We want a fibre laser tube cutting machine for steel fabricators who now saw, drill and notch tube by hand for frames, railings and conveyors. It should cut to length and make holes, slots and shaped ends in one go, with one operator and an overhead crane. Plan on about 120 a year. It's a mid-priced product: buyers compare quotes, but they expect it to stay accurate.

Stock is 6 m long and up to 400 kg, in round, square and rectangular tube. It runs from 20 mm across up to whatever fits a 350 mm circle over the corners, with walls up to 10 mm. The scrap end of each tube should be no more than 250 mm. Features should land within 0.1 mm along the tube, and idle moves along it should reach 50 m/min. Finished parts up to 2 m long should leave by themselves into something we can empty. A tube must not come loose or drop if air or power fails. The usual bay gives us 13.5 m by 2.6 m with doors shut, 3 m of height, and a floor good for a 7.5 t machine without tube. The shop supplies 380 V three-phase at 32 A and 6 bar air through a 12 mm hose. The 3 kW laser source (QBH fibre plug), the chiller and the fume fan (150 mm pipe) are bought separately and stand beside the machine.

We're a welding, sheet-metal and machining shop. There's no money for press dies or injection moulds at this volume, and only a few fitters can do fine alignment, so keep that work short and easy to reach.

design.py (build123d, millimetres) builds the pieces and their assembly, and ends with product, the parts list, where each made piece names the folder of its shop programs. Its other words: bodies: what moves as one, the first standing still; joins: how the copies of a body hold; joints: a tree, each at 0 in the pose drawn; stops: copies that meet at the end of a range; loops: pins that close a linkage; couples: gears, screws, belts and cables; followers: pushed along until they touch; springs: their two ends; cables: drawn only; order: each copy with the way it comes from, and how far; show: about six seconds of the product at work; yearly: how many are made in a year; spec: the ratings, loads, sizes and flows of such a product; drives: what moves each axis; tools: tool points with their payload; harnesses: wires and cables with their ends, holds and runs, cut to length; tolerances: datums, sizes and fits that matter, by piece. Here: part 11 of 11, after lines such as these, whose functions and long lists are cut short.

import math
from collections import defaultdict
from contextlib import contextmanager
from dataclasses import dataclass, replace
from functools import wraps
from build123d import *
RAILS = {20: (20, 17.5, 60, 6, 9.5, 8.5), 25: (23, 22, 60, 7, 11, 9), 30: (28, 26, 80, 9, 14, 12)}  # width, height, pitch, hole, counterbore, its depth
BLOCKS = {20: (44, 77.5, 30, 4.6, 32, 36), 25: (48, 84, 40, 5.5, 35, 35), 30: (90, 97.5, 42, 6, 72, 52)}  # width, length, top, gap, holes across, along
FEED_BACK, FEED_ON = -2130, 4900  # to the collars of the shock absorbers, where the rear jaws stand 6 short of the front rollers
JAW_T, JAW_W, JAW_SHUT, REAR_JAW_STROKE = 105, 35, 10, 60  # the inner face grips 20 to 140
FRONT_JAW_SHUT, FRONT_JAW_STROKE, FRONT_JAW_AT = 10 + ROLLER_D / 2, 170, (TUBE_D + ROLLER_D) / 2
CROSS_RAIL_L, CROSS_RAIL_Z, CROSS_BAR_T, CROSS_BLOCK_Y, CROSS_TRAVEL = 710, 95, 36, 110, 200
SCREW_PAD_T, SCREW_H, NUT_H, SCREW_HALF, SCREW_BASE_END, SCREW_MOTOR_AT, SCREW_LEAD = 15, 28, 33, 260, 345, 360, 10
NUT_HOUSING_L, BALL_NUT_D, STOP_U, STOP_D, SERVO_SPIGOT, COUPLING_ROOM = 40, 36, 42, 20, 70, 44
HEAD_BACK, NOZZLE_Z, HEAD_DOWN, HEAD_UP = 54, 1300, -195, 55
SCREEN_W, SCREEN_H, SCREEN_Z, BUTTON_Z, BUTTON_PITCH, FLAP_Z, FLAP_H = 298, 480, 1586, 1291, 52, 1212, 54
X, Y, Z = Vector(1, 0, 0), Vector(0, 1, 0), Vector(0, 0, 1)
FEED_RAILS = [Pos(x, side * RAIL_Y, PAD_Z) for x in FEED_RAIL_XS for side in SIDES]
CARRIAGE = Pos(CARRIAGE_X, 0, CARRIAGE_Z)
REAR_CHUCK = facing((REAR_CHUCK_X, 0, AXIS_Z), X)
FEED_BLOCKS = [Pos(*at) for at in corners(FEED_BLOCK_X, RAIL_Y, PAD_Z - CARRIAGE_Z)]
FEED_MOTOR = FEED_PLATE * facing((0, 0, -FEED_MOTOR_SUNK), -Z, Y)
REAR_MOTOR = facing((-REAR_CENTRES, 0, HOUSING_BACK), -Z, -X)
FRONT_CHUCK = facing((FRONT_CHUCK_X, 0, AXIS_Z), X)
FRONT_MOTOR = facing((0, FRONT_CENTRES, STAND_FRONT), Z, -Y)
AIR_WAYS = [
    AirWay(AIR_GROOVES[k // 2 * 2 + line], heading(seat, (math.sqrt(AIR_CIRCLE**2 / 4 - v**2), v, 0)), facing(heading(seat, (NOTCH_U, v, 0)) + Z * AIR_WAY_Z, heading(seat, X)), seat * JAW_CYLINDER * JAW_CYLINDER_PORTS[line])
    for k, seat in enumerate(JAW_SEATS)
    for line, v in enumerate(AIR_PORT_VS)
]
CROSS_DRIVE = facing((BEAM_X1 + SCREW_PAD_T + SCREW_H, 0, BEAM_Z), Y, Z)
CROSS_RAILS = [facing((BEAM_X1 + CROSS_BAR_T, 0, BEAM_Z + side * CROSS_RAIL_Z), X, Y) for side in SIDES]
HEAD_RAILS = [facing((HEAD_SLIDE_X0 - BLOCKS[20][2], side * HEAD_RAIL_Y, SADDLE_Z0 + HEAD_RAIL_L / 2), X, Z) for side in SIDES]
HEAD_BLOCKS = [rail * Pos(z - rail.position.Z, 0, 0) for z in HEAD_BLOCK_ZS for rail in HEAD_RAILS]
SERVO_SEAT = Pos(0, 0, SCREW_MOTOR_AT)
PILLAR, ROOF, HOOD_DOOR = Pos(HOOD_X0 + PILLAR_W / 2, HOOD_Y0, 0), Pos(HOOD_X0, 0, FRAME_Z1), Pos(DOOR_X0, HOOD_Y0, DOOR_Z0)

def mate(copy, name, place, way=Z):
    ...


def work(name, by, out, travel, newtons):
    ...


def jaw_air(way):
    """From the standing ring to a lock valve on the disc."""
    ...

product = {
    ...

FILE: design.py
    "spec": {
        "size": [11990, 2330, 2670],
        "grams": 6000000,
        "volts": 380,
        "watts": 12000,
        "mates": [
            mate("Far rail pad-1", "rail bed 30", FEED_RAILS[1]),
            mate("Carriage plate-1", "flange block 30 table", CARRIAGE * FEED_BLOCKS[0] * Pos(0, 0, BLOCKS[30][2]), -Z),
            mate("Feed motor plate-1", "planetary square 115 mount", CARRIAGE * FEED_MOTOR, -Z),
            mate("Rear motor plate-1", "planetary square 115 mount", REAR_CHUCK * REAR_MOTOR, -Z),
            mate("Front motor plate-1", "planetary square 115 mount", FRONT_CHUCK * FRONT_MOTOR, -Z),
            ["Rear pinion-1", "keyed hub 25"],
            mate("Cross rail bar-1", "rail bed 25", CROSS_RAILS[0] * Pos(RAILS[25][2] / 2, 0, 0)),
            mate("Saddle-1", "rail bed 20", HEAD_RAILS[0]),
            mate("Head slide-1", "square block 20 table", HEAD_BLOCKS[0] * Pos(0, 0, BLOCKS[20][2]), -Z),
            mate("Servo bracket-1", "servo 80 input", CROSS_DRIVE * SERVO_SEAT),
            mate("Nut housing-1", "nut housing 20", CROSS_DRIVE * Pos(0, 0, NUT_HOUSING_L / 2)),
            mate("Cross screw pad-1", "BK 15 base", CROSS_DRIVE * Pos(0, -SCREW_H, SCREW_HALF + 13.5), Y),
            mate("Pillar-1", "22 hole", PILLAR * Pos(BUTTON_PITCH / 2, 0, BUTTON_Z), -Y),
        ],
        "work": [
            work("feed", "motor", "feed", FEED_ON - FEED_BACK, 2500),
            work("cross", "motor", "cross", 2 * CROSS_TRAVEL, 400),
            work("head", "motor", "head", HEAD_UP - HEAD_DOWN, 300),
            work("front jaws upright", "fluid", "front jaws upright", FRONT_JAW_STROKE, 1400),
            work("rear jaws level", "fluid", "rear jaw 1", REAR_JAW_STROKE, 1200),  # after friction, on tube of 20; 2000 on tube of 273
        ],
        "flows": [jaw_air(way) for way in AIR_WAYS[:2] + AIR_WAYS[-2:]],
        "loads": [
            {"on": "Support roller-2", "newtons": 2000, "way": [0, 0, -1]},
            {"on": "Rear chuck face-1", "newtons": 2000, "way": [0, 0, -1]},
            {"on": "Jaw roller-2", "newtons": 3400, "way": [0, 0, -1]},
            {"on": "Table top-1", "newtons": 1600, "way": [0, 0, -1]},
            {"in": "Air ring-1", "bar": 8},
        ],
    },
}
